Hello,

Our polymer research group needs a desktop filament 3D printer that we can build ourselves. We test new filament blends and keep changing the machine around the experiment, which closed machines don't allow. We want a Cartesian machine whose parts we can replace in a day. We plan to build 5 a year, for ourselves and partner labs.

It has to print parts up to 180 x 180 x 180 mm and 1 kg, in 0.2 mm layers, with travel moves at 200 mm/s. Our filament is 1.75 mm and our test lines are 0.4 mm wide. The blends need up to 260 °C where they melt and up to 100 °C under the part. Runs last up to twelve hours, in an ordinary heated lab with somebody on the floor. Jobs must start from a memory card, without a computer.

Each bench place is 500 mm wide and 550 mm deep, and everything that moves must stay within it, loose leads apart. One person should be able to carry the printer, so please keep it under 10 kg. Power is 230 V through our usual IEC 60320 C13 leads, with a supply rated at 240 W. Exposed metal must be earthed.

We'd like to spend no more than about 500 euros a printer on materials, bought parts and outside work.

The institute workshop has lathes, mills, sheet-metal and welding equipment, a wood shop and several kinds of 3D printer. Our regular suppliers do castings, mouldings, extrusions, springs, circuit boards and surface treatment.

Kind regards

# The design

**What the experiments ask of the machine**

1. **Loads.** The heaviest moving thing is the print with whatever carries it. I estimate 1.1 kg for a heated bed with its carriage, so 2.1 kg with a 1 kg print. At 3 m/s² that takes 2.1 x 3 = 6.3 N, and I allow 3 N for friction and leads. The head is estimated at 0.5 kg, and the gantry that carries it at 0.8 kg.

**Which part moves which way**

2. **The bed slides front to back, the head left to right, and the gantry lifts the head.** A box frame, with the head moving both ways over a bed that only sinks, would spare the print the shaking. It needs two more uprights and three more top bars, about 2 x 359 + 290 + 2 x 331 = 1670 mm of profile on top of 2410 mm. At 9 N the moving bed is easy to drive, so the smaller frame wins on cost and mass.

3. **Bench space.** The bed's travel is 215 mm. With clips and display the machine sweeps 480 mm in depth. The supply stands on end behind the right upright, and the controller's box behind the left one. Lying flat beside the frame, the 97 mm supply would bring the width to 235 + 185 + 97 = 517 mm, too wide for the bench.

**A frame that can be rebuilt**

4. **Slotted 20 x 40 aluminium profile** is sawn to length and joined by ten 4 mm plates and four corner blocks. A welded frame would be as stiff, but every new bracket would need drilling. The slots take M5 nuts anywhere.

5. **Printed fittings.** A year's budget is 5 x 500 = 2500 euros, which won't pay for moulds for some thirty shapes. Fittings are therefore printed in PETG, each turned so that its critical seat prints well. Seats for pressed rods and bushes are reamed. Pieces next to the hot end are ABS, which softens later.

**Guiding and driving the three axes**

6. **Round 8 mm rods with ball bushes.** Profile rails are stiffer but want machined seats, which printed fittings don't offer. The bed rides on two bushes left and one right, because three points can't fight each other in height. With the print in the middle, the right-hand bush carries half of 2.1 kg, or 10.3 N. At mid-span of the 331 mm rod it sinks FL³/48EI = 0.18 mm, and about 0.06 mm at the ends of travel. This saves cost, but stays open until 0.2 mm layers have been tried on it. The head hangs on two rods 45 mm apart, which sag about 0.04 mm over their 308 mm span.

7. **Belts for X and Y.** The motors hold 0.26 N m at 1.3 A. I run them at 1 A, so that they stay cool enough for printed mounts on long runs. That leaves 0.20 N m, and on a 16-tooth pulley of 5.09 mm radius it gives 39 N. I count on half, 19 N, against the 9 N needed. One turn moves 32 mm, so 200 mm/s is only 375 rpm.

8. **Two screws for Z.** A single screw would leave the far end of the gantry to rack. Both motors share one driver and together lift 2π x 0.20 x 0.5 / 0.008 = 78 N, against 13 N of weight. The 8 mm lead makes a full step 0.04 mm, so a 0.2 mm layer is five full steps. A 2 mm lead would lock itself without power, but needs 360 rpm instead of 90 for 12 mm/s.

9. **Home switches, each struck by an adjustable screw.** The Z switch trips with the nozzle 0.3 mm above the glass. A probe would save levelling by hand, but adds cost and mass to the head.

**A flat, hot surface**

10. **Bought 12 V, 120 W heater board under 3 mm glass.** At 100 °C both faces lose roughly 2 x 0.046 m² x 10 W/m²K x 80 K = 74 W. The bare 1.6 mm board would sag under a print. The glass is (3/1.6)³ x 64/22, or about 19 times, as stiff. Four springs press the board up with about 32 N each, and thumb wheels draw it down to level it.

**Melting at 260 °C next to plastic**

11. **Feeder directly on the head.** A feeder on the frame would lighten the head, but soft blends buckle in a long tube. The gear sits on the motor shaft and can pull 0.26 N m / 5.4 mm = 48 N when holding. A sprung roller presses the filament on it with about 38 N.

12. **Heat path.** The stainless heat break has a neck with a 0.5 mm wall. It lets through about 16 W/mK x 3.9 mm² / 2.5 mm x 210 K = 5 W. A finned sink takes that up, and a 30 mm fan blows through a tunnel round the fins. The tunnel's floor keeps this air off the heater block. Sink, heat break and nozzle each have a hexagon and are tightened from below.

**Power, control and leads**

13. **12 V, 20 A supply.** The bed draws 10 A, and everything else is behind a 7.5 A fuse, so 17.5 A is the most it gives in normal running. The mains side has a C14 inlet, a fuse in the live core and a two-pole rocker, with all its terminals behind a screwed lid. The supply's case is earthed, and so is the frame's right side bar, where a serrated washer bites into the metal. Anodising insulates, and would leave the earth of the other six bars to chance. Bars, joining plates and corner blocks are therefore bare, and pass the earth on through their screwed faces.

14. **Own controller board with plug-in drivers**, so a burnt driver is swapped by hand. USB and card open through the top of the box, and a display with a knob stands at the front.

15. **Leads.** The head's harness is 420 mm long and its farthest corner takes 345 mm. Collar and eye are slit, so leads go in with their plugs on. Ties take the pull off the plugs.

**Making**
- Profile: ordered without anodising, sawn and left bare.
- Joining plates and bed carriage: laser-cut aluminium, left bare.
- Rods: cut from hardened shaft.
- Heat sink, heat break, nozzle, couplers and drive gear: turned.
- Feeder base, feeder lever, heater block and corner blocks: milled. Only the feeder's base and lever are then anodised.
- Motors, bushes, belts, screws with their nuts, fans, supply, heater board and glass: bought.

**Putting it together**
1. Load the slots with nuts, bolt the base, check its diagonals, then add uprights and top bar.
2. Fit the supply's cover, then the supply.
3. Fit Y motor and idler, then the carriage on its rods, the belt, and the heated bed.
4. Fit Z motors, screws and rods, lower the gantry on, then press on the caps.
5. Build the head, tie it to its bushes and fit the X belt.
6. Fit box and display, wire, close the lids, set the Z striker and level.

**Service**
- The nozzle unscrews from below.
- With its tensioner's holding screw eased, the Y belt is tightened by one screw under the bed, the X belt by moving its motor in slots.
- The mains fuse lies behind the supply lid.

**Against the brief**
- 180 x 180 x 180 mm: met. The nozzle covers about 196 x 200 mm clear of the clips, and 211 mm in height.
- 1 kg print: to be tested. I estimate 0.07 mm of sag in the glass, besides the rods.
- 0.2 mm layers: to be tested. Rod sag changes by 0.12 mm along the travel under a full print. If the layers show it, the Y rods must be thicker.
- 200 mm/s: met, 9 N needed of 19 N.
- 1.75 mm filament, 0.4 mm lines: met, with a 2 mm bore and a 0.4 mm nozzle opening.
- 260 °C and 100 °C: to be tested, including the PETG pieces under the bed.
- Twelve-hour runs: missed for now, and to be tested once the heaters have their cut-outs. The processor cuts the heaters if one runs away, but there is no separate cut-out, so somebody must stay near. Before release, heater block and bed each need an over-temperature cut-out that breaks the heater's current by itself, even when its transistor has failed closed. The trip temperatures have to be worked out and tested, and the block's cut-out may add mass to the head.
- Card start without a computer: met, by the microSD slot, with display and knob to pick the job.
- Bench 500 x 550 mm: met but for the spool, 430 x 480 mm, leads apart. With the bed fully back, its leads bow out further behind; how far is to be tested. The model has no filament spool or holder yet; they must be added within the bench place.
- Under 10 kg: to be tested, estimated at 8 kg.
- 230 V, C13 lead, 240 W supply: met, with a C14 inlet and 12 V x 20 A = 240 W, of which at most 17.5 A x 12 V = 210 W is drawn in normal running.
- Exposed metal earthed: missed in part. The supply's case and one side bar have an earth lead. The other bars, the joining plates and the corner blocks are earthed through their bare joints, whose resistance must be measured. Motors, rods and bed carriage have no earth lead. Before release, they and all other metal within reach must be bonded to earth, by bared contacts or earth leads. The moving harnesses get thicker and stiffer by it. The model still lacks both these added earth bonds and the two over-temperature cut-outs.
- 5 a year: met, with 52 / 5 = 10.4 weeks for each. No piece needs a mould or die of its own.
- Parts replaced in a day: to be tested. Circuit boards, springs, anodised and bought pieces come from outside, so spares must be in stock.
- 500 euros: not costed. Materials, bought parts and outside work have to be priced before release. Printed fittings, plain rods, the small frame and the missing probe serve it.
- Also open: there are no encoders on the axes, so lost steps go unnoticed. There are no brakes, and only screw friction and motor detent hold the gantry without power; if it sinks when tested, the screws need a finer lead. The rocker is the only stop. The group has yet to say whether it can work without encoders and a second stop.

design.py (build123d, millimetres) builds the pieces and their assembly, and ends with product, the parts list, where each made piece names the folder of its shop programs. Part 1 of 4:

FILE: design.py
"""Home-built Cartesian filament printer on a 20 x 40 profile frame.

+x is the printer's front and +y its right: the bed runs along x, the head along y, the gantry along z.
"""

import math
from collections import defaultdict
from functools import cache

from build123d import *


FRONT, REAR, RIGHT, LEFT, UP, DOWN = (Vector(v) for v in ((1, 0, 0), (-1, 0, 0), (0, 1, 0), (0, -1, 0), (0, 0, 1), (0, 0, -1)))
SIDES = (-1, 1)  # left and right, or rear and front
CUT = Mode.SUBTRACT

# Profile 20 x 40, slot 6
CELL = 20
SLOT_MOUTH, SLOT_VEE, SLOT_LIP = 6.2, 8.2, 1.8
SLOT_ROOM, SLOT_SHOULDER, SLOT_FLOOR, SLOT_DEPTH = 11, 3.5, 5, 6.5
CORE_D = 4.2

# Frame
CROSS_L, SIDE_L, POST_L, TOP_L = 370, 331, 359, 290
POST_SETBACK = 106  # from the rear bar to the uprights
POST_EDGE = 0.3  # the uprights' tops stay open, so their sawn edges are broken
PLATE, PLATE_T = 60, 4
PLATE_HOLES = [(10, 10), (30, 10), (50, 10), (10, 30), (10, 50)]
FOOT_H, END_CAP_T, PEG_L = 9, 2, 6
PEG_D, DIAMOND_W, DIAMOND_H, DIAMOND_RELIEF = CORE_D - 0.2, 3.2, 3.8, 1
CLAMP, LONG_CLAMP = 4, 8  # what the short and the long slot screw hold
CORNER_LAND = 1.5
TOP_HOLES, TOP_HOLE_D = (-68, -22, 24), 4
BASE_Z = FOOT_H + PLATE_T
SIDE_TOP, CROSS_TOP = BASE_Z + CELL, BASE_Z + 2 * CELL
TOP_Z = SIDE_TOP + POST_L
HALF_W, INNER_X = CROSS_L / 2, SIDE_L / 2
CROSS_X, SIDE_Y = INNER_X + CELL / 2, HALF_W - CELL
POST_REAR = POST_SETBACK - INNER_X
POST_X, POST_FRONT = POST_REAR + CELL / 2, POST_REAR + CELL

# Screws and what they go through
M3_FREE, M3_HEAD, M4_FREE, M5_FREE, M5_HEAD = 3.4, 6.2, 4.5, 5.5, 9.5
NUT_AF, NUT_H, LOCK_NUT_H, NUT_POCKET = 5.5, 2.4, 4, 5.7
INSERT_D, INSERT_L, WASHER_T, CASE_PILOT = 4, 4, 0.5, 2.3
LEAD_IN = 0.5

# NEMA 17 stepper
MOTOR, MOTOR_L, MOTOR_FRONT, MOTOR_REAR, MOTOR_CORNER = 42.3, 34, 8, 10, 4.5
MOTOR_PITCH, MOTOR_TAP, PILOT_D, PILOT_H = 31, 4.5, 22, 2
SHAFT_D, SHAFT_L, SHAFT_FLAT, FLAT_L = 5, 22, 2, 18
MOTOR_TORQUE, MOTOR_AMPS = 0.26, 1.3  # N m holding, at this current a phase
DRIVER_AMPS = 1  # X, Y and Z: the motors stay cool enough for their printed mounts
HOLE = MOTOR_PITCH / 2
MOTOR_HOLES = [(a * HOLE, b * HOLE) for a in SIDES for b in SIDES]
MOTOR_SOCKET = (0, -MOTOR / 2 - 4, MOTOR_REAR / 2 - MOTOR_L)

# Rods with LM8UU bushes, GT2 belts
ROD_D, X_ROD_L, Y_ROD_L, Z_ROD_L = 8, 370, 350, 320
BUSH_D, BUSH_L = 15, 24
PRESS = 0.05  # interference; the seats that rods and bushes are pressed into are reamed
BELT_W, BELT_PITCH, PULLEY_TEETH = 6, 2, 16
BELT_BACK, BELT_LAND, BELT_TIP = 0.4, -0.25, -0.95  # from the pitch line
PULLEY_R = PULLEY_TEETH * BELT_PITCH / (2 * math.pi)
PULLEY_FLANGE, PULLEY_FACE, PULLEY_HUB, IDLER_W = 13, 7, 6, 10
PULLEY_MID = PULLEY_HUB + 1 + PULLEY_FACE / 2

# Home switches 13 x 6
SWITCH_T, SWITCH_PITCH, SWITCH_PILOT, SWITCH_REACH = 5.8, 6.5, 1.4, 5.2
SWITCH_FREE, SWITCH_PRESSED = 7.8, 6.1  # the lever's tip above the holes: it switches at 6.4 and bottoms at 5.8
STRIKER_OUT, STRIKER_LUG = 7, 8  # a screw with a jam nut presses the lever, and sets how far

# Y axis
Y_ROD_Y, Y_ROD_Z = 85, CROSS_TOP + ROD_D / 2
ROD_HOLDER_W, ROD_HOLDER_H, ROD_HOLDER_HEEL, ROD_HOLDER_GAP = 34, 10, 4, 0.4
Y_MOTOR_X, Y_IDLER_X, Y_BELT_Z, Y_MOTOR_FACE = -144, 153, 41, -13
MOUNT_PLATE_T, MOUNT_SIDE, MOUNT_TOP, MOUNT_BOTTOM, MOUNT_SCREW_Y, MOUNT_EAR_Y = 6, 10, 64, 18, -1, 22
Y_MOTOR_HOLES = [(-HOLE, -HOLE), (-HOLE, HOLE), (HOLE, -HOLE)]
Y_SWITCH_AT = (-139, MOUNT_SIDE, 39.5)
FORK_CHEEK, FORK_POCKET, FORK_SCREW_Y = 4, 2, 17
BED_X = 56  # where the bed stands
BED, BED_T, BED_PITCH, BED_Z = 214, 1.6, 209, 93
BED_HOLES = [(a * BED_PITCH / 2, b * BED_PITCH / 2) for a in SIDES for b in SIDES]
BED_PADS = [(-88, -6), (-88, 6)]
GLASS_L, GLASS_W, GLASS_T = 213, 200, 3  # the build plate lies between the heads of the bed's screws
BED_TOP = BED_Z + GLASS_T
BED_CLIPS = [(1, 68), (-1, 68), (-1, -68)]  # on the front or rear edge, at this y
BED_CLIP_W, BED_CLIP_T, BED_CLIP_BITE, BED_CLIP_GRIP, HANDLE_WIRE = 15, 0.3, 6, 0.15, 0.9
BED_CLIP_JAW = (BED_T + GLASS_T) / 2
HANDLE_Z = BED_CLIP_JAW + 0.95
DECK, DECK_T, DECK_Z = 222, 6, 71
TONGUE_X, TONGUE_W = -104, 8  # the bed's leads are tied to it
Y_BUSHES = [(-44, -Y_ROD_Y), (44, -Y_ROD_Y), (0, Y_ROD_Y)]
SADDLE_L, SADDLE_R, SADDLE_FLANGE, SADDLE_SCREW_Y = 28, 10.5, 5, 13.5
ANCHOR_GAP, ANCHOR_END, ANCHOR_H, ANCHOR_PULL_Z = 3, 24, 30, -12
ANCHOR_SCREWS, TENSIONER_SCREW, TENSIONER_TRAVEL, TENSIONER_SLOT = (-19, -8), 16, 5, 4.3
WHEEL_D, WHEEL_T, WHEEL_NOTCHES = 30, 6, 14
BED_SPRING_D, BED_SPRING_WIRE, BED_SPRING_FREE = 9, 1.1, 20
BED_WASHER_D, BED_WASHER_T = 9, 0.8  # with a nut inside the spring it clamps the levelling screw to the board
BED_SPRING_L = BED_Z - BED_T - BED_WASHER_T - DECK_Z - DECK_T
Y_REACH = INNER_X - Y_BUSHES[1][0] - SADDLE_L / 2
Y_STRIKER = Vector(Y_SWITCH_AT) + (SWITCH_PRESSED + Y_REACH, SWITCH_T / 2, SWITCH_REACH - DECK_Z)  # from the bed carriage

# Z axis
Z_X, Z_ROD_Y, Z_SCREW_Y = -10, 182, 165
Z_OFFSET = Z_ROD_Y - Z_SCREW_Y
Z_MOTOR_Z = SIDE_TOP + 0.5 + MOTOR_L
BRACKET_T, BRACKET_H, BRACKET_SCREW_Z, BRACKET_HALF = 6, 27, 18, MOTOR / 2 + 2
Z_SWITCH_AT, SWITCH_POST = Vector(-31, -Z_SCREW_Y - BRACKET_HALF, 91), 4.5  # on the left bracket
COUPLER_D, COUPLER_L, COUPLER_Z, COUPLER_HUB = 19, 25, 75, 9
COUPLER_SCREWS, COUPLER_SLITS, COUPLER_SLIT, COUPLER_WEB = (4.5, 20.5), (10.5, 13.5), 1, 4
LEAD, LEAD_PITCH, LEAD_D, LEAD_ROOT, LEAD_L = 8, 2, 8, 6.2, 300
LEAD_NUT_FLANGE, LEAD_NUT_T, LEAD_NUT_D, LEAD_NUT_BARREL, LEAD_NUT_CIRCLE = 22, 3.5, 10.2, 10, 16
Z_CAP_T, Z_CAP_SIDE, Z_CAP_BACK, Z_CAP_SEAT, Z_CAP_STOP, Z_CAP_SKIRT = 7, 6, 5, 11, 13, 18
Z_CAP_SOCKET = Z_MOTOR_Z + Z_ROD_L + 0.1 - TOP_Z + Z_CAP_SEAT

# Gantry
GANTRY_Z = 112  # where the underside of its ends stands
END_H, END_T, END_INNER, END_OUTER, END_POCKET = 58, 17, 28, 11, 1.8
X_ROD_X, X_ROD_LOW, X_ROD_PITCH, X_BELT_Z = -15, 6, 45, 30  # from the Z rod and the end's underside
X_ROD_SOCKET = X_ROD_L / 2 - Z_ROD_Y + END_INNER
END_TUBE_R, NUT_SEAT_R, NUT_SEAT_H, NUT_TRAP_Z = 10.5, 12.5, 13, 49.6
END_LEDGE, BUSH_SPACER = 2, 7.6
X_MOTOR_OUT, X_MOTOR_TRAVEL, ARM_L, ARM_CORNER, MOTOR_SCREW_SINK = 31, 2.4, 52, 10, 3
X_MOTOR_HOLES = [(-HOLE, -HOLE), (-HOLE, HOLE), (HOLE, HOLE)]
X_SWITCH_AT = Vector(-17, -20.5, -4)
END_REAR, END_FRONT = X_ROD_X - END_T / 2, X_ROD_X + END_T / 2
LEAD_NUT_ANGLES = (45, 225)

# X carriage, from the lower rod
HEAD_Y = -4  # where the head stands
CARRIAGE_W, CARRIAGE_T, CARRIAGE_LOW, CARRIAGE_TOP = 58, 5.4, -13, 55.5
CARRIAGE_FRONT = BUSH_D / 2 + CARRIAGE_T
X_BUSHES = [(0, X_ROD_PITCH), (-13.5, 0), (13.5, 0)]
TIE_W, TIE_T, TIE_HEAD, TIE_OUT = 2.5, 1, 4.7, 7
TIE_TURN = 60  # the heads are turned up, out of the harness's way between carriage and top bar
TIE_SINK = TIE_T + 0.2
TIE_WINDOW = 5  # up to this far behind the bush's axis a tie's way is open to the seat, so that the wall between them ends blunt
X_TIES = [(-TIE_OUT, X_ROD_PITCH), (TIE_OUT, X_ROD_PITCH), *X_BUSHES[1:]]
CARRIAGE_SCREWS = [(y, z) for y in (-24, 24) for z in (14, 38)]
X_REACH = Z_ROD_Y - END_INNER - CARRIAGE_W / 2
X_STRIKER = Vector(X_SWITCH_AT.X - SWITCH_REACH - X_ROD_X, X_REACH - Z_ROD_Y - X_SWITCH_AT.Y + SWITCH_PRESSED, X_SWITCH_AT.Z - SWITCH_T / 2 - X_ROD_LOW)
CARRIAGE_AT = Vector(Z_X + X_ROD_X, HEAD_Y, GANTRY_Z + X_ROD_LOW)

# Extruder, from the middle of its motor's face
FEED_AT = Vector(14, -9, 159)
BODY_BACK = CARRIAGE_AT.X + CARRIAGE_FRONT - FEED_AT.X
BODY_FLANGE, BODY_WALL, FEED_HALF = 4.5, 3, 21
TUNNEL_LEFT, TUNNEL_RIGHT, TUNNEL_LOW, TUNNEL_W, TUNNEL_WALL = -23, 3, -36.5, 22, 1.2
FILAMENT_X, FILAMENT_OUT = -6, 8
FILAMENT_Y = -BODY_WALL - FILAMENT_OUT
FEED_BASE_H, FEED_BASE_T, FEED_BASE_SINK = 10, 16, 3
GEAR_MODULE, GEAR_TEETH, GEAR_HUB, GEAR_HUB_L, GEAR_L = 0.4, 25, 8.8, 5, 11
GEAR_D = GEAR_MODULE * (GEAR_TEETH + 2)
ROLLER_X, ROLLER_W = -11.5, 4
LEVER_T, LEVER_LEG_T, LEVER_BOSS_R, LEVER_LIFT, LEVER_SWING = 12.5, 5.3, 5.5, 0.2, 4
LEVER_HEEL, LEVER_TIP = (-20.2, -4), 32  # the tip leaves a thumb 19 beyond the stop screw's head
PIVOT_D, PIVOT_FOOT = 5, 7  # the bush's foot passes through the printed wall and stands on the motor
PIVOT_L, PIVOT_FOOT_L = LEVER_T + LEVER_LIFT, BODY_WALL + LEVER_LIFT
PIVOT_BORE, PIVOT_PLAY, PIVOT_EDGE = 3.2, 0.06, 0.3
FEED_SPRING_X, FEED_SPRING_D, FEED_SPRING_WIRE, FEED_SPRING_FREE = 10, 6, 0.9, 26
FEED_SPRING_L = 2 * (FEED_HALF - FEED_BASE_H) - NUT_H
EYE_AT, EYE_H, HARNESS_D, SLEEVE_D = (-4, -30, 9), 7, 9.6, 6
LEAD_SLIT = 4.2  # leads are laid into eye, collar, stub and outlet from the side, with their plugs on

# Hot end of the V6 kind
SINK_D, SINK_L, SINK_CORE, SINK_FINS, SINK_FIN, SINK_STUD, SINK_STUD_L = 21, 18, 10, 6, 1, 8, 10
SINK_AF, SINK_HEX = 14, 2.5  # a socket tightens it from below
SINK_NOSE_D, SINK_NOSE_L, SINK_INLET, SINK_FUNNEL, FUNNEL_ANGLE = 6.4, 4, 2.2, 5.7, 60
SINK_GAP, SINK_TAP, THREAD_EDGE = (SINK_L - SINK_HEX - SINK_FINS * SINK_FIN) / (SINK_FINS - 1), 8.5, 0.6
SINK_RELIEF, M6_RELIEF = (6.4, 2), (4.6, 1.5)  # diameter, length
BREAK_UPPER, BREAK_NECK, BREAK_LOWER, BREAK_NECK_D, MELT_D = 7, 2.5, 5, 3, 2
BREAK_AF, BREAK_HEX = 8, 2  # this collar is tightened against the heat sink
BREAK_SEAT = BREAK_LOWER + BREAK_NECK + BREAK_HEX
BLOCK_REAR, BLOCK_FRONT, BLOCK_W, BLOCK_H = -8, 15, 16, 11.5
HEATER_AT, HEATER_D, HEATER_L, SENSOR_AT, SENSOR_D, SENSOR_L = (8.5, 6.5), 6, 20, (-5.5, 5.5), 3, 15
LEADS_OUT = 1.5  # how far the cartridges' lead ends stand out of the block
NOZZLE_AF, NOZZLE_HEX, NOZZLE_CONE, NOZZLE_STUD, NOZZLE_LAND, ORIFICE, ORIFICE_L = 7, 3, 2, 7, 1, 0.4, 1
NOZZLE_GAP = 0.5  # the hexagon stays off the block, so that the nozzle seals on the heat break
LINER_D, LINER_BORE, LINER_L = 4, 4.1, 20
LINER_TOP = BREAK_UPPER - SINK_L + LINER_L
HOT_AT = FEED_AT + (FILAMENT_X, FILAMENT_Y, -FEED_HALF)
BLOCK_Z = HOT_AT.Z - SINK_L - BREAK_HEX - BREAK_NECK - BLOCK_H
NOZZLE_Z = BLOCK_Z - NOZZLE_GAP - NOZZLE_HEX - NOZZLE_CONE
Z_STRIKER = Z_SWITCH_AT + (SWITCH_REACH, -SWITCH_T / 2, SWITCH_PRESSED + NOZZLE_Z - BED_TOP)  # it switches with the nozzle 0.3 above the glass

# Fans, from the middle of the feed motor's face
FAN, FAN_T, FAN_BORE, FAN_HUB, FAN_PITCH, FAN_AT = 30, 10, 28, 15, 24, Vector(-3, -31, -29)
FAN_SCREWS = [FAN_AT + (a * FAN_PITCH / 2, 0, b * FAN_PITCH / 2) for a, b in ((-1, -1), (1, -1), (1, 1))]
FAN_FLANGE, FAN_BOSS_D, FAN_BOSS_L = 1.5, 6, 6
BLOWER_R, BLOWER_T, BLOWER_MOUTH, BLOWER_EARS = 24, 15, -26, [(20, -20), (-20, 20)]
BLOWER_SEAT = Plane((41.5, 4, -26), RIGHT, (1, 0, -1))
BLOWER_SEAT_T, DUCT_WALL, DUCT_TAB, DUCT_L = 5, 1.2, 1.6, 10.5
BRACE_Y, BRACE_T = (10, 28), 4

# Supply and its cover
PSU_REAR, PSU_W, PSU_T, PSU_Z, PSU_H, PSU_LIP = -168, 97, 42, 80, 199, 6
PSU_VENT_D, PSU_VENT_PITCH = 4.5, 7
PSU_FOLD, PSU_SCREWS = (13, 90), [(10, 63), (10, 183), (6, 187)]
PSU_TERMINALS = [14 + 9.5 * k for k in range(7)]  # L, N, earth, minus twice, plus twice
LINK_Z, LINK_SPAN, LINK_R, LINK_T = (143, 262), 30.5, 11, 7
COVER_REAR, COVER_FRONT, COVER_INNER, COVER_OUTER, COVER_TOP, COVER_WALL = -170.5, -66, 140, 188, 107, 2.2
COVER_SCREW_Y, GUSSET_H, COVER_CORNER, COVER_PLAY = 162, 25, 15, 0.3
COVER_RIM, COVER_EAR, COVER_KERB = 1.5, 5, 1.6
ROOM_INNER, ROOM_OUTER = HALF_W - PSU_T - COVER_PLAY, HALF_W + COVER_PLAY
POST_D, POST_BOSS_L = 7.5, 10  # the inlet's screws also hold the lid, by two posts
ROCKER_AT, ROCKER_CUT = Vector(-97, COVER_OUTER, 67), (28.5, 22)
INLET_AT, INLET_CUT, INLET_PITCH = Vector(-140, COVER_OUTER, 66), (27.5, 20), 40  # IEC 60320 C14
ROCKER_PIVOT, ROCKER_SWING = 1.1, (-14, 0)
ROCKER_TABS = [(x, y) for x in (0, 10) for y in (-5.5, 5.5)]
INLET_PINS = [(-7, -2), (7, -2), (0, 2)]  # live, neutral, earth
INLET_EARS = [INLET_AT + FRONT * a * INLET_PITCH / 2 for a in SIDES]
TAB_W, TAB_T, RECEPTACLE_L = 6.3, 0.8, 20  # flat tabs to IEC 61210
ROCKER_DEPTH, INLET_DEPTH = 17, 16
FUSE_AT, FUSE_D, FUSE_L = Vector(-134, 157, 78), 10, 36  # behind the lid, above the receptacles
STRAP_D = 13
FUSE_TIE = FUSE_AT + (1.4, (STRAP_D - FUSE_D) / 2, 0)
DC_HOLE = (-152.5, 149)
EARTH_AT, EARTH_LUG_T = Vector(-130, SIDE_Y + CELL / 2, SIDE_TOP), 0.8
EARTH_WASHER_D, EARTH_WASHER_T = 16, 1.2  # it bridges the slot, and its teeth bite into both lips

# Electronics box
BOX_REAR, BOX_LOW, BOX_TOP, BOX_SEAM, BOX_INNER, BOX_WALL = -151, 113, 232.5, -150.6, -135, 2
BOX_FACET, NUT_BOSS = (14, 11.5, 14), 9.6
VENT_COLUMNS, VENT_TOP, VENT_PITCH, VENT_H, VENT_ROWS, VENT_BAR = [(-136, -119.5), (-112, -95), (-87.5, -71)], 215, 5.5, 3, 15, 9
LID_COLUMNS, LID_VENT_TOP, LID_ROWS = [(-140, -120), (-116, -95), (-91, -71)], 189, 11
COLLAR_AT, COLLAR_R, COLLAR_H, COLLAR_FLAT = Vector(-88, -157.5, BOX_TOP), 13.5, 9, 10.5
OUTLET_AT, OUTLET_H = Vector(-122, -162, BOX_LOW), 7
STUB_AT, STUB_R, STUB_L, STUB_HOLE, STUB_RISE = Vector(BOX_REAR, -161, 201), 11, 8, 8, 3
STUB_TIE = STUB_AT + (BOX_WALL, (STUB_HOLE - STRAP_D) / 2, STUB_RISE)
MOUTH_TIE, MOUTH_TIE_D = Vector(-102, -161.5, BOX_LOW + BOX_WALL), 24
BOX_SCREWS = [(-175, 108), (-155, 160)]
LID_SCREW, LID_SCREW_SEAT, LID_POCKET, LID_TAB_Z, BOX_MOUTH = (-146, 174.5), -142.5, 5, 219, (-113, -92)

# Controller; its sizes run from the lower front corner, to the rear and up
BOARD_AT, BOARD_W, BOARD_H, BOARD_T = Vector(-67.5, -178.4, 126), 72, 104, 1.6
BOARD_HOLES = [(68, 100), (4, 82.5), (41.5, 37.5), (4, 23), (38.5, 5.5)]
USB_U, CARD_U, LID_ROOM = 28.5, 12.1, -144
USB_AXIS, USB_OPENING = 2, (12, 9.5)  # for a mini-B plug of USB 2.0, 10.6 x 8.5 at most
DRIVERS = {"X": (19.5, 10), "Y": (19.5, 27), "Z": (19.5, 44), "E": (19.5, 61)}
SOCKETS = {"X motor": (4.5, 10), "Y motor": (4.5, 35), "left Z motor": (4.5, 49), "right Z motor": (4.5, 63), "E motor": (16, 73.5),
           "supply": (62, 6.5), "bed": (65.5, 40), "heater": (65.5, 56), "display": (45, 20.5),
           "sink fan": (67, 73), "blower": (67, 82), "spare": (67, 91), "outlet": (59.5, 71), "block sensor": (59.5, 82), "bed sensor": (59.5, 91),
           "X switch": (41, 99), "Y switch": (50, 99), "Z switch": (50, 91.5)}

# Display, from the middle of its sloping face
PANEL = Plane((232.5, 0, 47.5), RIGHT, (1, 0, 1))
CASE_W, CASE_H, CASE_D, CASE_WALL, CASE_EDGE = 112, 58, 18, 2, 4
CASE_SLOT_AT, CASE_SLOT = (-12, -9), (12, 2.4)  # in the left side; 12 is what the printer bridges
WINDOW, SCREEN_AT, SCREEN, SCREEN_T = (48, 28), (-12, 4), (56, 36), 6.5
KNOB_AT, KNOB_D, KNOB_H, KNOB_GAP = (36, 0), 18, 15, 1.9
PANEL_BOARD, PANEL_BOARD_Z, PANEL_HOLES = (102, 52), -10.6, [(a * 45, b * 22) for a in SIDES for b in SIDES]
PANEL_PLUG = (-12, -19.5)
ENCODER_H, ENCODER_BUSH_L, ENCODER_SHAFT, ENCODER_L, ENCODER_FLAT, ENCODER_FLAT_L = 6.5, 5, 6, 15, 1.5, 7
KNOB_NUT = Vector(6, 0, 7.3)
ENCODER_Z = PANEL_BOARD_Z + BOARD_T + ENCODER_H
ARM_T, ARM_SCREW_Y, ARM_EAR_R, CASE_SCREW_SINK = 5, 63, 9, 0.8
CLIP_W = 6


def place(at, z=UP, x=None):
    """Puts a piece's origin at a point, with its z axis along z and its x axis along x."""
    return Plane(Vector(at), x_dir=x, z_dir=z).location


def block(x0, x1, y0, y1, z0, z1, mode=Mode.ADD):
    with Locations(((x0 + x1) / 2, (y0 + y1) / 2, (z0 + z1) / 2)):
        Box(abs(x1 - x0), abs(y1 - y0), abs(z1 - z0), mode=mode)


def boss(at, way, d, length, mode=Mode.ADD):
    with Locations(place(at, way)):
        Cylinder(d / 2, length, align=(Align.CENTER, Align.CENTER, Align.MIN), mode=mode)


def bore(at, way, d, depth, lead_in=0.0):
    boss(at, way, d, depth, CUT)
    if lead_in:
        with Locations(place(at, way)):
            Cone(d / 2 + lead_in, d / 2, lead_in, align=(Align.CENTER, Align.CENTER, Align.MIN), mode=CUT)


def hexagon(at, way, across_flats, depth, corner=None, mode=CUT):
    with BuildSketch(Plane(place(at, way, corner))) as face:
        RegularPolygon(across_flats / 2, 6, major_radius=False)
    extrude(face.sketch, amount=depth, dir=way, mode=mode)


def prism(axis, start, end, corners, mode=Mode.ADD):
    """An outline of (y, z), (x, z) or (x, y) corners, extruded along "x", "y" or "z"."""
    plane, way = {"x": (Plane.YZ.offset(start), FRONT), "y": (Plane.XZ.offset(-start), RIGHT), "z": (Plane.XY.offset(start), UP)}[axis]
    with BuildSketch(plane) as face:
        Polygon(*corners, align=None)
    extrude(face.sketch, amount=abs(end - start), dir=way * math.copysign(1, end - start), mode=mode)


def octagon(a0, a1, b0, b1, cut):
    return [(a0 + cut, b0), (a1 - cut, b0), (a1, b0 + cut), (a1, b1 - cut), (a1 - cut, b1), (a0 + cut, b1), (a0, b1 - cut), (a0, b0 + cut)]


def turned(corners, mode=Mode.ADD):
    """An outline of (radius, z) corners, revolved about z."""
    with BuildSketch(Plane.XZ) as face:
        Polygon(*corners, align=None)
    revolve(face.sketch, Axis.Z, mode=mode)


def slot_screw_hole(on_bar, out, clamp=CLAMP, room=20):
    """The hole for a slot screw, from the bar's face outward, with room for its head."""
    bore(on_bar, out, M5_FREE, clamp)
    bore(Vector(on_bar) + out * clamp, out, M5_HEAD, room)


def bush_seat(y, z):
    """For a bush along y that is tied against a piece on its +x side; the seat's ends stop it both ways."""
    bore((0, y - BUSH_L / 2 - 0.2, z), RIGHT, BUSH_D, BUSH_L + 0.4)


def tie_way(y, z, back):
    for b in SIDES:
        block(0, back, y - 1.6, y + 1.6, z + b * (BUSH_D / 2 - 0.3), z + b * (BUSH_D / 2 + TIE_T + 0.3), CUT)
    for x0, x1 in ((0, TIE_WINDOW), (back - TIE_SINK, back)):
        block(x0, x1, y - 1.6, y + 1.6, z - BUSH_D / 2, z + BUSH_D / 2, CUT)


def striker_hole(head, out):
    bore(head - out * STRIKER_OUT, -out, INSERT_D, INSERT_L + 1)
    bore(head - out * STRIKER_OUT, -out, M3_FREE, STRIKER_LUG)


def mirrored(part):
    with BuildPart() as other:
        add(part)
        mirror(about=Plane.XZ, mode=Mode.REPLACE)
    return other.part


def belt_teeth(middles):
    """The toothed side of a straight belt, as (along, from the pitch line) corners."""
    return [(s + u, h) for s in middles for u, h in ((-0.6, BELT_LAND), (-0.3, BELT_TIP), (0.3, BELT_TIP), (0.6, BELT_LAND))]


def belt_grip(first_tooth, last_tooth):
    """The outline of a toothed slot that holds a belt's end."""
    teeth = [(s, h - 0.1) for s, h in belt_teeth(range(first_tooth, last_tooth + 1, BELT_PITCH))]
    return [*teeth, (teeth[-1][0], BELT_BACK + 0.1), (teeth[0][0], BELT_BACK + 0.1)]


# ---------------------------------------------------------------- frame


@cache
def profile_section():
    half, neck = CELL / 2, (SLOT_VEE - SLOT_MOUTH) / 2
    side = [(SLOT_VEE / 2, 0), (SLOT_MOUTH / 2, -neck), (SLOT_MOUTH / 2, -SLOT_LIP), (SLOT_ROOM / 2, -SLOT_LIP), (SLOT_ROOM / 2, -SLOT_SHOULDER), (SLOT_FLOOR / 2, -SLOT_DEPTH)]
    room = [(2.9, half - SLOT_LIP), (2.9, 5.9), (6.5, 2.3), (6.5, -2.3), (2.9, -5.9), (2.9, SLOT_LIP - half)]
    slots = [Location((a * half, b * half), 90 - 90 * b) for a in SIDES for b in SIDES] + [Location((a * CELL, 0), -90 * a) for a in SIDES]
    with BuildSketch() as section:
        RectangleRounded(2 * CELL, CELL, 1.5)
        with Locations(*slots):
            Polygon(*[(-u, v) for u, v in side], *side[::-1], align=None, mode=CUT)
        Polygon(*room[::-1], *[(-u, v) for u, v in room], align=None, mode=CUT)
        with GridLocations(CELL, 0, 2, 1):
            Circle(CORE_D / 2, mode=CUT)
    return section.sketch


def bar(length):
    with BuildPart() as profile:
        extrude(profile_section(), amount=length / 2, both=True)
    return profile.part


def make_cross_bar():
    return bar(CROSS_L)


def make_side_bar():
    return bar(SIDE_L)


def make_upright():
    with BuildPart() as upright:
        add(bar(POST_L))
        chamfer(upright.faces().sort_by(Axis.Z)[-1].edges(), POST_EDGE)
    return upright.part


def make_top_bar():
    with BuildPart() as top:
        add(bar(TOP_L))
        for z in TOP_HOLES:  # through the floor of the upper rear slot, into the core
            bore((CELL / 2, -CELL / 2, z), RIGHT, TOP_HOLE_D, CELL / 2)
    return top.part


def make_joining_plate():
    with BuildPart() as plate:
        with BuildSketch() as outline:
            Polygon((0, 0), (PLATE, 0), (PLATE, CELL), (CELL, PLATE), (0, PLATE), align=None)
            fillet(outline.vertices(), 1)
            with Locations(*PLATE_HOLES):
                Circle(M5_FREE / 2, mode=CUT)
        extrude(amount=PLATE_T)
    return plate.part


def make_corner_block():
    with BuildPart() as corner:
        prism("y", -CELL / 2, CELL / 2, [(0, 0), (CELL, 0), (CELL, CORNER_LAND), (CORNER_LAND, CELL), (0, CELL)])
        for at, out in (((CELL / 2, 0, 0), UP), ((0, 0, CELL / 2), FRONT)):
            slot_screw_hole(at, out)
    return corner.part


def make_end_cap():
    with BuildPart() as cap:
        block(-CELL, CELL, -CELL / 2, CELL / 2, 0, END_CAP_T)
        chamfer(cap.faces().sort_by(Axis.Z)[-1].edges(), 0.6)
        # Pegs for the profile's cores: the round one locates the cap, and the other, relieved like a diamond pin, only keeps it from turning
        boss((-CELL / 2, 0, 0), DOWN, PEG_D, PEG_L)
        prism("z", -PEG_L, 0, octagon((CELL - DIAMOND_W) / 2, (CELL + DIAMOND_W) / 2, -DIAMOND_H / 2, DIAMOND_H / 2, DIAMOND_RELIEF))
        chamfer(cap.edges().group_by(Axis.Z)[0], LEAD_IN)
    return cap.part


def make_foot():
    with BuildPart() as foot:
        prism("z", 0, FOOT_H, octagon(-CELL / 2, CELL / 2, -CELL / 2, CELL / 2, 2))
        chamfer(foot.faces().sort_by(Axis.Z)[0].edges(), 1)
        slot_screw_hole((0, 0, FOOT_H), DOWN, LONG_CLAMP - PLATE_T)
    return foot.part


def make_cable_clip():
    neck, barb = SLOT_MOUTH / 2 + PRESS / 2, SLOT_ROOM / 2 - 1
    with BuildPart() as clip:
        prism("x", -CLIP_W / 2, CLIP_W / 2, [(-neck, 0), (-neck, -SLOT_LIP), (-barb, -SLOT_LIP), (-barb, -3.4), (barb, -3.4), (barb, -SLOT_LIP), (neck, -SLOT_LIP), (neck, 0)])
        prism("x", -CLIP_W / 2, CLIP_W / 2, octagon(-9, 9, 0, 7, 1.5))
        prism("x", -CLIP_W / 2, CLIP_W / 2, octagon(-7.4, 7.4, 1.6, 5.4, 0.8), CUT)
        block(-CLIP_W, CLIP_W, -6, -2, 5, 8, CUT)
    return clip.part


# ---------------------------------------------------------------- Y axis


def rod(length):
    with BuildPart() as shaft:
        Cylinder(ROD_D / 2, length)
        chamfer(shaft.edges().filter_by(GeomType.CIRCLE), LEAD_IN)
    return shaft.part


def make_x_rod():
    return rod(X_ROD_L)


def make_y_rod():
    return rod(Y_ROD_L)


def make_z_rod():
    return rod(Z_ROD_L)


def make_y_rod_holder():
    """A strap clamp: its heel stands on the bar, its toe on the rod, and the screws lie between them."""
    depth = Y_ROD_L / 2 - INNER_X + 0.5
    with BuildPart() as holder:
        prism("z", 0, ROD_HOLDER_H, octagon(-CELL / 2, CELL / 2, -ROD_HOLDER_W / 2, ROD_HOLDER_W / 2, 4))
        chamfer(holder.faces().sort_by(Axis.Z)[-1].edges(), 1.5)
        with BuildSketch(Plane.YZ.offset(CELL / 2)):
            SlotOverall(2 * ROD_D, ROD_D + 0.2, rotation=90)
        extrude(amount=-depth, mode=CUT)
        block(ROD_HOLDER_HEEL - CELL / 2, CELL / 2, -CELL, CELL, 0, ROD_HOLDER_GAP, CUT)
        for b in SIDES:
            slot_screw_hole((0, b * CELL / 2, 0), UP, LONG_CLAMP)
    return holder.part


def make_y_motor_mount():
    """Its origin lies on the motor's axis, in the belt's plane."""
    back, top, low, seat = -INNER_X - Y_MOTOR_X, MOUNT_TOP - Y_BELT_Z, MOUNT_BOTTOM - Y_BELT_Z, CROSS_TOP - Y_BELT_Z
    plate, cheek = Y_MOTOR_FACE + MOUNT_PLATE_T, MOUNT_SIDE - 4.5
    with BuildPart() as mount:
        prism("y", Y_MOTOR_FACE, plate, [(back, low), (MOTOR / 2, low), (MOTOR / 2, -8), (0, 16), (back + 5, top), (back, top)])
        prism("y", plate, MOUNT_SIDE, [(back, low), (-8, low), (-8, 8), (0, 13), (0, 16), (back + 5, top), (back, top)])
        prism("y", cheek, MOUNT_SIDE, [(-8, -16), (9, -8), (9, 5), (0, 13), (-8, 8)])
        prism("y", Y_MOTOR_FACE, MOUNT_SIDE - 3, [(back, seat), (back, seat + 10), (back - CELL + 3, seat + 10), (back - CELL, seat + 7), (back - CELL, seat)])
        block(back, back + LONG_CLAMP, MOUNT_SIDE, MOUNT_EAR_Y + 7, seat - 19, seat - 1)
        bore((0, Y_MOTOR_FACE, 0), RIGHT, PILOT_D + 0.5, MOUNT_PLATE_T, LEAD_IN)
        prism("y", Y_MOTOR_FACE, plate, [(0, 0), (20, 2), (4, 20)], CUT)
        bore((0, cheek, 0), RIGHT, SHAFT_D + 1.5, MOUNT_SIDE)
        for x, z in Y_MOTOR_HOLES:
            bore((x, Y_MOTOR_FACE, z), RIGHT, M3_FREE, MOUNT_PLATE_T)
            bore((x, plate, z), RIGHT, M3_HEAD, MOUNT_SIDE - plate)
        slot_screw_hole((back - CELL / 2, MOUNT_SCREW_Y, seat), UP, LONG_CLAMP)
        slot_screw_hole((back, MOUNT_EAR_Y, seat - CELL / 2), FRONT, LONG_CLAMP)
        for b in SIDES:
            bore((Y_SWITCH_AT[0] - Y_MOTOR_X, MOUNT_SIDE, Y_SWITCH_AT[2] - Y_BELT_Z + b * SWITCH_PITCH / 2), LEFT, SWITCH_PILOT, 4.5)
    return mount.part


def make_y_idler_fork():
    """Its origin is the middle of the idler."""
    face, slot_z, outer = INNER_X - Y_IDLER_X, CROSS_TOP - CELL / 2 - Y_BELT_Z, IDLER_W / 2 + FORK_CHEEK
    with BuildPart() as fork:
        prism("x", face - CLAMP, face, octagon(-FORK_SCREW_Y - 7, FORK_SCREW_Y + 7, slot_z - 11, slot_z + 10, 4))
        for b in SIDES:
            prism("y", b * IDLER_W / 2, b * outer, [(face, slot_z - 11), (face, slot_z + 10), (4, slot_z + 10), (-4, 7), (-7, 3), (-7, -3), (-4, -7), (4, slot_z - 11)])
            slot_screw_hole((face, b * FORK_SCREW_Y, slot_z), REAR)
        bore((0, outer, 0), LEFT, M3_FREE, 2 * outer)
        hexagon((0, -outer, 0), RIGHT, NUT_POCKET, FORK_POCKET, FRONT)
    return fork.part


@cache
def deck_outline():
    half, web, rim = DECK / 2, 14, 68
    with BuildSketch() as deck:
        RectangleRounded(DECK, DECK, 5)
        for a in SIDES:  # cut-outs
            Polygon(*[(a * x, y) for x, y in ((half + 1, -88), (half + 1, 88), (96, 72), (96, -72))][::a], align=None, mode=CUT)
            Polygon(*[(a * x, y) for x, y in ((34, 0), (82, -rim + web), (82, rim - web))][::a], align=None, mode=CUT)
            Polygon(*[(x, a * y) for x, y in ((-18, web), (18, web), (68, rim - 2), (-68, rim - 2))][::a], align=None, mode=CUT)
        with Locations((TONGUE_X + 2, 0)):
            Rectangle(14, TONGUE_W)
        fillet([v for v in deck.vertices() if abs(v.X) < 100], 4)
        with Locations((2 - half, 0)):
            RectangleRounded(4, TONGUE_W + 6, 1)
        with Locations(*BED_HOLES, *[(x, y + b * SADDLE_SCREW_Y) for x, y in Y_BUSHES for b in SIDES], *[(x, 0) for x in ANCHOR_SCREWS]):
            Circle(M3_FREE / 2, mode=CUT)
        with Locations((TENSIONER_SCREW + 1 - TENSIONER_TRAVEL / 2, 0)):
            SlotCenterToCenter(TENSIONER_TRAVEL, TENSIONER_SLOT, mode=CUT)
    return deck.sketch


def make_bed_carriage():
    with BuildPart() as carriage:
        extrude(deck_outline(), amount=DECK_T)
    return carriage.part


def make_bush_saddle():
    """Its origin is the middle of the bush, x points up to the carriage and y along the rod."""
    top, half = DECK_Z - Y_ROD_Z, SADDLE_L / 2
    with BuildPart() as saddle:
        block(1, top, -half, half, -SADDLE_R, SADDLE_R)
        block(top - SADDLE_FLANGE, top, -half, half, -SADDLE_SCREW_Y - 4.5, SADDLE_SCREW_Y + 4.5)
        bush_seat(0, 0)
        bore((0, -half, 0), RIGHT, ROD_D + 2, SADDLE_L)
        for b in SIDES:
            tie_way(b * TIE_OUT, 0, top)
            bore((top, 0, b * SADDLE_SCREW_Y), REAR, M3_FREE, SADDLE_FLANGE)
    return saddle.part


def belt_anchor(x0, x1):
    """A block under the bed carriage with a toothed slot for one end of the belt."""
    run = Y_BELT_Z + PULLEY_R - DECK_Z
    with BuildPart() as anchor:
        block(x0, x1, -6, 8, -ANCHOR_H, 0)
        prism("y", -6, BELT_W / 2 + 0.2, [(s, run + h) for s, h in belt_grip(2 * (x0 // 2) - 1, x1 + 2)], CUT)
        bore((x0, 0, ANCHOR_PULL_Z), FRONT, M3_FREE, x1 - x0)
    return anchor.part


def make_y_belt_holder():
    with BuildPart() as holder:
        add(belt_anchor(-ANCHOR_END, -ANCHOR_GAP))
        block(Y_STRIKER.X + STRIKER_OUT, -ANCHOR_GAP, 8, Y_STRIKER.Y + 4.5, -ANCHOR_H, Y_STRIKER.Z + 6)
        striker_hole(Y_STRIKER, REAR)
        for x in ANCHOR_SCREWS:
            bore((x, 0, 0), DOWN, INSERT_D, INSERT_L + 2)
    return holder.part


def make_y_belt_tensioner():
    with BuildPart() as tensioner:
        add(belt_anchor(ANCHOR_GAP, ANCHOR_END))
        bore((TENSIONER_SCREW, 0, 0), DOWN, INSERT_D, INSERT_L + 2)
        bore((ANCHOR_GAP, 0, ANCHOR_PULL_Z), FRONT, INSERT_D, INSERT_L + 1)
    return tensioner.part


def coil(outer, wire, length):
    with BuildPart() as spring:
        boss((0, 0, 0), UP, outer, length)
        bore((0, 0, 0), UP, outer - 2 * wire, length)
    return spring.part


def make_bed_spring():
    return coil(BED_SPRING_D, BED_SPRING_WIRE, BED_SPRING_L)


def make_thumb_wheel():
    with BuildPart() as wheel:
        with BuildSketch():
            Circle(WHEEL_D / 2)
            with PolarLocations(WHEEL_D / 2, WHEEL_NOTCHES):
                Circle(1.6, mode=CUT)
            Circle(M3_FREE / 2, mode=CUT)
        extrude(amount=WHEEL_T)
        hexagon((0, 0, 0), UP, NUT_POCKET, NUT_H, FRONT)
    return wheel.part


# ---------------------------------------------------------------- Z axis


def make_z_bracket_right():
    """Its origin is the middle of the motor's face."""
    back, front, inner, outer = POST_FRONT - Z_X, MOTOR / 2 + 1, -BRACKET_HALF, BRACKET_HALF
    with BuildPart() as bracket:
        prism("z", 0, BRACKET_T, [(back, inner), (front - 5, inner), (front, inner + 5), (front, outer - 5), (front - 5, outer), (back, outer)])
        chamfer(bracket.faces().sort_by(Axis.Z)[-1].edges().filter_by(lambda e: e.center().X > back + 1), 1)
        prism("x", back, back + CLAMP + 2, [(inner, 0), (outer, 0), (outer, BRACKET_H - 4), (outer - 4, BRACKET_H), (inner + 4, BRACKET_H), (inner, BRACKET_H - 4)])
        for y, way in ((inner, 1), (outer, -1)):
            prism("y", y, y + 3.5 * way, [(back, 0), (back + 24, 0), (back + 24, BRACKET_T - 1), (back + 6, BRACKET_H - 4), (back, BRACKET_H - 4)])
        bore((0, 0, 0), UP, PILOT_D + 0.5, BRACKET_T, LEAD_IN)
        bore((0, Z_OFFSET, BRACKET_T), DOWN, ROD_D - PRESS, BRACKET_T, LEAD_IN)
        for x, y in MOTOR_HOLES:
            bore((x, y, 0), UP, M3_FREE, BRACKET_T)
        for b in SIDES:
            slot_screw_hole((back, b * CELL / 2, BRACKET_SCREW_Z), FRONT, room=3)
    return bracket.part


def make_z_bracket_left():
    switch = Z_SWITCH_AT - (Z_X, -Z_SCREW_Y, Z_MOTOR_Z)
    with BuildPart() as bracket:
        add(mirrored(make_z_bracket_right()))
        block(POST_FRONT - Z_X, switch.X + 7.5, switch.Y, switch.Y + SWITCH_POST, 0, BRACKET_H)  # post for the home switch
        for a in SIDES:
            bore(switch + FRONT * a * SWITCH_PITCH / 2, RIGHT, SWITCH_PILOT, SWITCH_POST)
    return bracket.part


def make_z_cap_right():
    """Its origin lies on the rod's axis, level with the top of the frame."""
    back, side, slot_x = POST_FRONT - Z_X, HALF_W - Z_ROD_Y, POST_X - Z_X
    outer, inner, tail = side + Z_CAP_SIDE, -Z_OFFSET - 10, slot_x - 12
    with BuildPart() as cap:
        prism("z", -Z_CAP_T, 0, [(back, inner - 8), (back + 12, inner - 8), (back + 20, inner), (4, inner), (9, inner + 5), (9, outer - 6), (3, outer), (back, outer)])
        prism("y", side, outer, [(tail, 0), (3, 0), (3, -Z_CAP_T), (-3, -Z_CAP_STOP), (back, -Z_CAP_STOP), (back - 2, -Z_CAP_SKIRT), (tail + 3, -Z_CAP_SKIRT), (tail, 3 - Z_CAP_SKIRT)])
        block(back, back + Z_CAP_BACK, inner - 8, side, -Z_CAP_SKIRT, 0)
        prism("z", -Z_CAP_SKIRT, 0, [(tail, outer - 2), (tail + 2, outer), (tail, outer)], CUT)
        boss((0, 0, 0), DOWN, ROD_D + 3.5, Z_CAP_SEAT)
        bore((0, 0, -Z_CAP_STOP), UP, ROD_D + 1, Z_CAP_STOP - Z_CAP_SEAT)
        bore((0, 0, -Z_CAP_SEAT), UP, ROD_D - PRESS, Z_CAP_SOCKET, LEAD_IN)
        bore((0, 0, 0), DOWN, ROD_D - 2, Z_CAP_T)
        bore((0, -Z_OFFSET, 0), DOWN, LEAD_D + 5, Z_CAP_T)
        bore((back + 9, -CELL / 2, 0), DOWN, M5_HEAD, 3)  # recess in its top
        prism("x", tail, 9, [(outer - 0.8, 0), (outer, -0.8), (outer, 0)], CUT)
        slot_screw_hole((slot_x, side, -CELL / 2), RIGHT)
        slot_screw_hole((back, SIDE_Y - CELL / 2 - Z_ROD_Y, -Z_CAP_STOP), FRONT, room=1)
    return cap.part


def make_z_cap_left():
    return mirrored(make_z_cap_right())


def make_coupler():
    r = COUPLER_D / 2
    with BuildPart() as coupler:
        Cylinder(r, COUPLER_L, rotation=(0, 0, 90), align=(Align.CENTER, Align.CENTER, Align.MIN))
        chamfer(coupler.edges().filter_by(GeomType.CIRCLE), LEAD_IN)
        bore((0, 0, 0), UP, SHAFT_D, COUPLER_HUB)
        bore((0, 0, COUPLER_HUB), UP, LEAD_D, COUPLER_L)
        for a in SIDES:  # two pairs of slits let it bend both ways
            block(a * COUPLER_WEB / 2, a * COUPLER_D, -r, r, COUPLER_SLITS[0], COUPLER_SLITS[0] + COUPLER_SLIT, CUT)
            block(-r, r, a * COUPLER_WEB / 2, a * COUPLER_D, COUPLER_SLITS[1], COUPLER_SLITS[1] + COUPLER_SLIT, CUT)
        for z in COUPLER_SCREWS:
            bore((0, 0, z), FRONT, 4, r)
    return coupler.part


# ---------------------------------------------------------------- gantry


@cache
def gantry_end():
    """The right end without its idler; the origin lies on the Z rod, at the underside."""
    screw, rod_end = Vector(0, -Z_OFFSET, 0), X_ROD_SOCKET - END_INNER
    with BuildPart() as end:
        prism("z", 0, END_H, octagon(END_REAR, END_FRONT, -END_INNER, END_OUTER, 1))
        boss((0, 0, 0), UP, 2 * END_TUBE_R, END_H)
        block(END_FRONT, 0, -END_TUBE_R + 2, END_TUBE_R, 0, END_H)
        boss(screw + UP * END_H, DOWN, 2 * NUT_SEAT_R, NUT_SEAT_H)
        block(-30, 30, -END_INNER, -END_INNER - 5, 0, END_H, CUT)
        bore((0, 0, END_H), DOWN, BUSH_D - PRESS, END_H - END_LEDGE, LEAD_IN)  # the bushes lie between this ledge and the lead nut's flange
        bore((0, 0, END_LEDGE), DOWN, BUSH_D - PRESS - 2, END_LEDGE, 1)
        for z, way in ((0, UP), (END_H, DOWN)):
            bore((X_ROD_X, rod_end, z), way, 3, X_ROD_LOW)  # shows that the rod is home
        bore(screw + UP * END_H, DOWN, LEAD_NUT_D + 0.2, NUT_SEAT_H)
        for angle in LEAD_NUT_ANGLES:  # the nuts go into their traps from the bore
            way = FRONT.rotate(Axis.Z, angle)
            trap = screw + UP * (NUT_TRAP_Z + NUT_H)
            bore(trap + way * LEAD_NUT_CIRCLE / 2, UP, M3_FREE, END_H)
            hexagon(trap + way * LEAD_NUT_CIRCLE / 2, DOWN, NUT_POCKET, NUT_H + 0.8, way.cross(UP))
            with Locations(place(trap, DOWN, way)):
                Box(LEAD_NUT_CIRCLE / 2, 6.6, NUT_H + 0.8, align=(Align.MIN, Align.CENTER, Align.MIN), mode=CUT)
        for z in (X_ROD_LOW, X_ROD_LOW + X_ROD_PITCH):
            bore((X_ROD_X, -END_INNER, z), RIGHT, ROD_D - PRESS, X_ROD_SOCKET, LEAD_IN)
            bore((X_ROD_X, rod_end, z), RIGHT, ROD_D - 2, 2.6)  # room for the drill's point
            prism("y", -END_INNER, rod_end, [(X_ROD_X + x, z - drop) for x, drop in ((-2.7, 2.7), (-1.1, 4.4), (1.1, 4.4), (2.7, 2.7))], CUT)  # teardrop
        prism("y", -END_INNER, END_OUTER, octagon(X_ROD_X - IDLER_W / 2, X_ROD_X + IDLER_W / 2, X_BELT_Z - 14, X_BELT_Z + 13, 3.5), CUT)
    return end.part


def make_x_idler_end():
    with BuildPart() as end:
        add(gantry_end())
        bore((END_REAR, -Z_OFFSET, X_BELT_Z), FRONT, M3_FREE, END_T)
        bore((END_FRONT, -Z_OFFSET, X_BELT_Z), REAR, M3_HEAD, END_POCKET)
        hexagon((END_REAR, -Z_OFFSET, X_BELT_Z), FRONT, NUT_POCKET, END_POCKET, UP)
    return end.part


def make_bush_spacer():
    """Keeps the two bushes of a gantry end apart."""
    with BuildPart() as spacer:
        boss((0, 0, 0), UP, BUSH_D - 0.4, BUSH_SPACER)
        bore((0, 0, 0), UP, ROD_D + 2, BUSH_SPACER)
    return spacer.part


def make_x_motor_end():
    low, axis = X_BELT_Z - HOLE - 5.5, X_MOTOR_OUT
    arm = [(END_OUTER - 1, END_H), (ARM_L - ARM_CORNER, END_H), (ARM_L, END_H - ARM_CORNER), (ARM_L, X_BELT_Z + 9), (axis, X_BELT_Z + 9), (axis - 10, X_BELT_Z), (axis - 10, low), (END_OUTER, 0), (END_OUTER - 1, 0)]
    with BuildPart() as end:
        add(gantry_end())
        prism("x", END_REAR, END_FRONT, arm)
        bore((END_REAR, axis, X_BELT_Z), FRONT, PILOT_D + X_MOTOR_TRAVEL + 0.4, END_T)
        prism("y", END_OUTER - 2, axis, octagon(X_ROD_X - IDLER_W / 2, X_ROD_X + IDLER_W / 2, X_BELT_Z - 9, X_BELT_Z + 9, 2.5), CUT)
        with BuildSketch(Plane.YZ.offset(END_REAR)):  # slots: the motor moves out to tighten the belt
            with Locations(*[(axis + y, X_BELT_Z + z) for y, z in X_MOTOR_HOLES]):
                SlotCenterToCenter(X_MOTOR_TRAVEL, M3_FREE)
        extrude(amount=END_T, mode=CUT)
        with BuildSketch(Plane.YZ.offset(END_FRONT)):
            with Locations(*[(axis + y, X_BELT_Z + z) for y, z in X_MOTOR_HOLES]):
                SlotCenterToCenter(X_MOTOR_TRAVEL, M3_HEAD)
        extrude(amount=-MOTOR_SCREW_SINK, mode=CUT)
        block(END_REAR, X_SWITCH_AT.X + 6.5, X_SWITCH_AT.Y - 5, X_SWITCH_AT.Y + 3, X_SWITCH_AT.Z, 0)  # pad for the home switch
        for a in SIDES:
            bore(X_SWITCH_AT + FRONT * a * SWITCH_PITCH / 2, UP, SWITCH_PILOT, 4.5)
        head, wide = Vector(Z_STRIKER.X - Z_X, -Z_STRIKER.Y - Z_ROD_Y, Z_STRIKER.Z - GANTRY_Z), STRIKER_LUG / 2  # lug for the Z striker
        block(head.X - wide, head.X + wide, head.Y - wide, head.Y + wide, head.Z + STRIKER_OUT, 2)
        striker_hole(head, DOWN)
    return mirrored(end.part)

def make_x_carriage():
    """Its origin lies on the lower rod."""
    half, seat, cheek, belt = CARRIAGE_W / 2, BUSH_D / 2, CARRIAGE_TOP - X_ROD_PITCH, X_BELT_Z - X_ROD_LOW - PULLEY_R
    with BuildPart() as carriage:
        prism("x", seat, CARRIAGE_FRONT, octagon(-half, half, CARRIAGE_LOW, CARRIAGE_TOP, 3))
        block(2, seat, -BUSH_L / 2 - 2.5, BUSH_L / 2 + 2.5, X_ROD_PITCH - cheek, X_ROD_PITCH + cheek)
        block(2, seat, 1 - half, half - 1, -cheek, cheek)
        lug, wide = X_STRIKER + RIGHT * STRIKER_OUT, STRIKER_LUG / 2
        block(lug.X - wide, CARRIAGE_FRONT, lug.Y, lug.Y + STRIKER_LUG, lug.Z - wide, lug.Z + wide)
        striker_hole(X_STRIKER, LEFT)
        block(-4, seat, -20, 20, belt - 5, belt + 5)
        prism("x", -4, BELT_W / 2 + 0.2, [(s, belt - h) for s, h in belt_grip(-22, 22)], CUT)
        for y, z in X_BUSHES:
            bush_seat(y, z)
            bore((0, -half, z), RIGHT, ROD_D + 2, CARRIAGE_W)
        for y, z in X_TIES:
            tie_way(y, z, CARRIAGE_FRONT)
        for y, z in CARRIAGE_SCREWS:
            bore((seat, y, z), FRONT, M3_FREE, CARRIAGE_T)
    return carriage.part


# ---------------------------------------------------------------- head


def on_blower(x, y, z):
    return BLOWER_SEAT.from_local_coords((x, y, z))


def make_extruder_body():
    """Its origin is the middle of the feed motor's face."""
    shift, inside = CARRIAGE_AT - FEED_AT, BODY_BACK + BODY_FLANGE
    roof, eye = -FEED_HALF - 0.3, Vector(EYE_AT)
    rear, front, floor = FILAMENT_X - TUNNEL_W / 2, FILAMENT_X + TUNNEL_W / 2, TUNNEL_LOW + TUNNEL_WALL
    mouth, across = Vector(FILAMENT_X, TUNNEL_LEFT, (floor + roof) / 2), lambda at: Plane(at, FRONT, LEFT)
    seat = [on_blower(0, y, z) for y, z in ((-25, 0), (-25, -BLOWER_SEAT_T), (-5, -BLOWER_SEAT_T), (-5, 0))]
    with BuildPart() as body:
        prism("x", BODY_BACK, inside, octagon(shift.Y - CARRIAGE_W / 2, shift.Y + CARRIAGE_W / 2, TUNNEL_LOW, shift.Z + CARRIAGE_TOP - 3, 2))
        prism("y", -BODY_WALL, 0, [(BODY_BACK, roof), (FEED_HALF, roof), (FEED_HALF, 6), (6, FEED_HALF), (inside, FEED_HALF), (BODY_BACK, 12)])
        # A funnel leads all of the fan's air into a tunnel round the fins; its floor keeps the air off the heater block
        block(inside, FEED_HALF, TUNNEL_LEFT, TUNNEL_RIGHT, TUNNEL_LOW, roof)
        with BuildSketch(across(FAN_AT)):
            RectangleRounded(FAN + 0.4, FAN + 0.4, 3)
        extrude(amount=-FAN_FLANGE)
        with BuildSketch(across(FAN_AT + RIGHT * FAN_FLANGE)):
            RectangleRounded(FAN + 0.4, FAN + 0.4, 3)
        with BuildSketch(across(mouth + (0, 1, 0.3))):
            RectangleRounded(TUNNEL_W + 2 * TUNNEL_WALL, roof - floor + 2 * TUNNEL_WALL + 0.6, 1)
        loft()
        block(rear - TUNNEL_WALL, front + TUNNEL_WALL, TUNNEL_LEFT, -BODY_WALL - FEED_BASE_T - 0.3, roof, roof + TUNNEL_WALL + 0.6)
        for at in FAN_SCREWS:
            boss(at, RIGHT, FAN_BOSS_D, FAN_BOSS_L)
        with BuildSketch(across(FAN_AT)):
            Circle(FAN_BORE / 2)
        with BuildSketch(across(mouth)):
            Rectangle(TUNNEL_W, roof - floor)
        loft(mode=CUT)
        block(rear, front, TUNNEL_LEFT, TUNNEL_RIGHT, floor, roof, CUT)
        bore((FILAMENT_X, FILAMENT_Y, TUNNEL_LOW), UP, SINK_D + 0.6, roof - TUNNEL_LOW + 0.6)
        for at in FAN_SCREWS:
            bore(at, RIGHT, CASE_PILOT, FAN_BOSS_L + 1)
        bore((-HOLE, FAN_AT.Y, -HOLE), RIGHT, 6, TUNNEL_LEFT - FAN_AT.Y)  # lets the feeder's rear screw in
        # the sloping seat of the blower, and its brace
        block(inside, seat[1].X + 10, *BRACE_Y, TUNNEL_LOW, TUNNEL_LOW + BRACE_T)
        prism("y", -21, TUNNEL_RIGHT, [(FEED_HALF, TUNNEL_LOW), (seat[0].X + 3, TUNNEL_LOW), (seat[3].X, seat[3].Z), (seat[2].X, roof), (FEED_HALF, roof)])
        with BuildSketch(BLOWER_SEAT):
            Polygon((-25, -20), (12, -20), (16, -24), (24, -24), (24, -16), (-16, 24), (-25, 24), align=None)
        extrude(amount=-BLOWER_SEAT_T)
        with Locations(BLOWER_SEAT):
            Box(60, 60, 20, align=(Align.CENTER, Align.CENTER, Align.MIN), mode=CUT)
        for x, y in BLOWER_EARS:
            bore(on_blower(x, y, 0), -BLOWER_SEAT.z_dir, INSERT_D, BLOWER_SEAT_T)
        # eye for the harness
        prism("y", shift.Y - CARRIAGE_W / 2, eye.Y + 9.5, [(inside, -10), (eye.X + 4, 4), (eye.X + 4, eye.Z + EYE_H), (eye.X - 4, eye.Z + EYE_H), (eye.X - 8, eye.Z + 2), (inside, eye.Z + 2)])
        boss(eye, UP, HARNESS_D + 6, EYE_H)
        bore(eye, UP, HARNESS_D, EYE_H)
        block(eye.X - LEAD_SLIT / 2, eye.X + LEAD_SLIT / 2, eye.Y - HARNESS_D, eye.Y, eye.Z, eye.Z + EYE_H, CUT)
        bore((0, 0, 0), LEFT, PILOT_D + 0.5, BODY_WALL, LEAD_IN)
        for a in SIDES:
            bore((a * HOLE, 0, -HOLE), LEFT, M3_FREE, BODY_WALL)
        bore((-HOLE, 0, HOLE), LEFT, PIVOT_FOOT + 0.3, BODY_WALL)
        for y, z in CARRIAGE_SCREWS:
            bore((BODY_BACK, shift.Y + y, shift.Z + z), FRONT, INSERT_D, BODY_FLANGE + 0.5)
    return body.part


def make_feeder_base():
    """Feeder pieces lie in the motor's own axes, z pointing out along its shaft from the wall."""
    low, top = -FEED_HALF, FEED_BASE_H - FEED_HALF
    with BuildPart() as base:
        block(-FEED_HALF, FEED_HALF, low, top, 0, FEED_BASE_T)
        for a in SIDES:
            bore((a * HOLE, -HOLE, 0), UP, M3_FREE, FEED_BASE_T)
            bore((a * HOLE, -HOLE, FEED_BASE_T), DOWN, 6, FEED_BASE_SINK)
        bore((FILAMENT_X, low, FILAMENT_OUT), RIGHT, SINK_STUD, FEED_BASE_H)
        bore((FEED_SPRING_X, low, FILAMENT_OUT), RIGHT, 3, FEED_BASE_H)
    return base.part


@cache
def lever_outline():
    under, (heel, heel_y) = FEED_HALF - FEED_BASE_H, LEVER_HEEL
    with BuildSketch() as outline:
        Polygon((-HOLE, FEED_HALF), (-HOLE - LEVER_BOSS_R, FEED_HALF), (-HOLE - LEVER_BOSS_R, under + 1), (heel + 1, under - 3), (heel, heel_y), (ROLLER_X + 4, heel_y),
                (ROLLER_X + 4, under), (LEVER_TIP, under), (LEVER_TIP, FEED_HALF), align=None)
        fillet([v for v in outline.vertices() if v.X < -HOLE - 1 and v.Y == FEED_HALF], LEVER_BOSS_R - 0.5)
        fillet([v for v in outline.vertices() if abs(v.X - ROLLER_X - 4) < 0.01 or v.X == LEVER_TIP or abs(v.Y - under + 3) < 0.01], 2.2)
    return outline.sketch
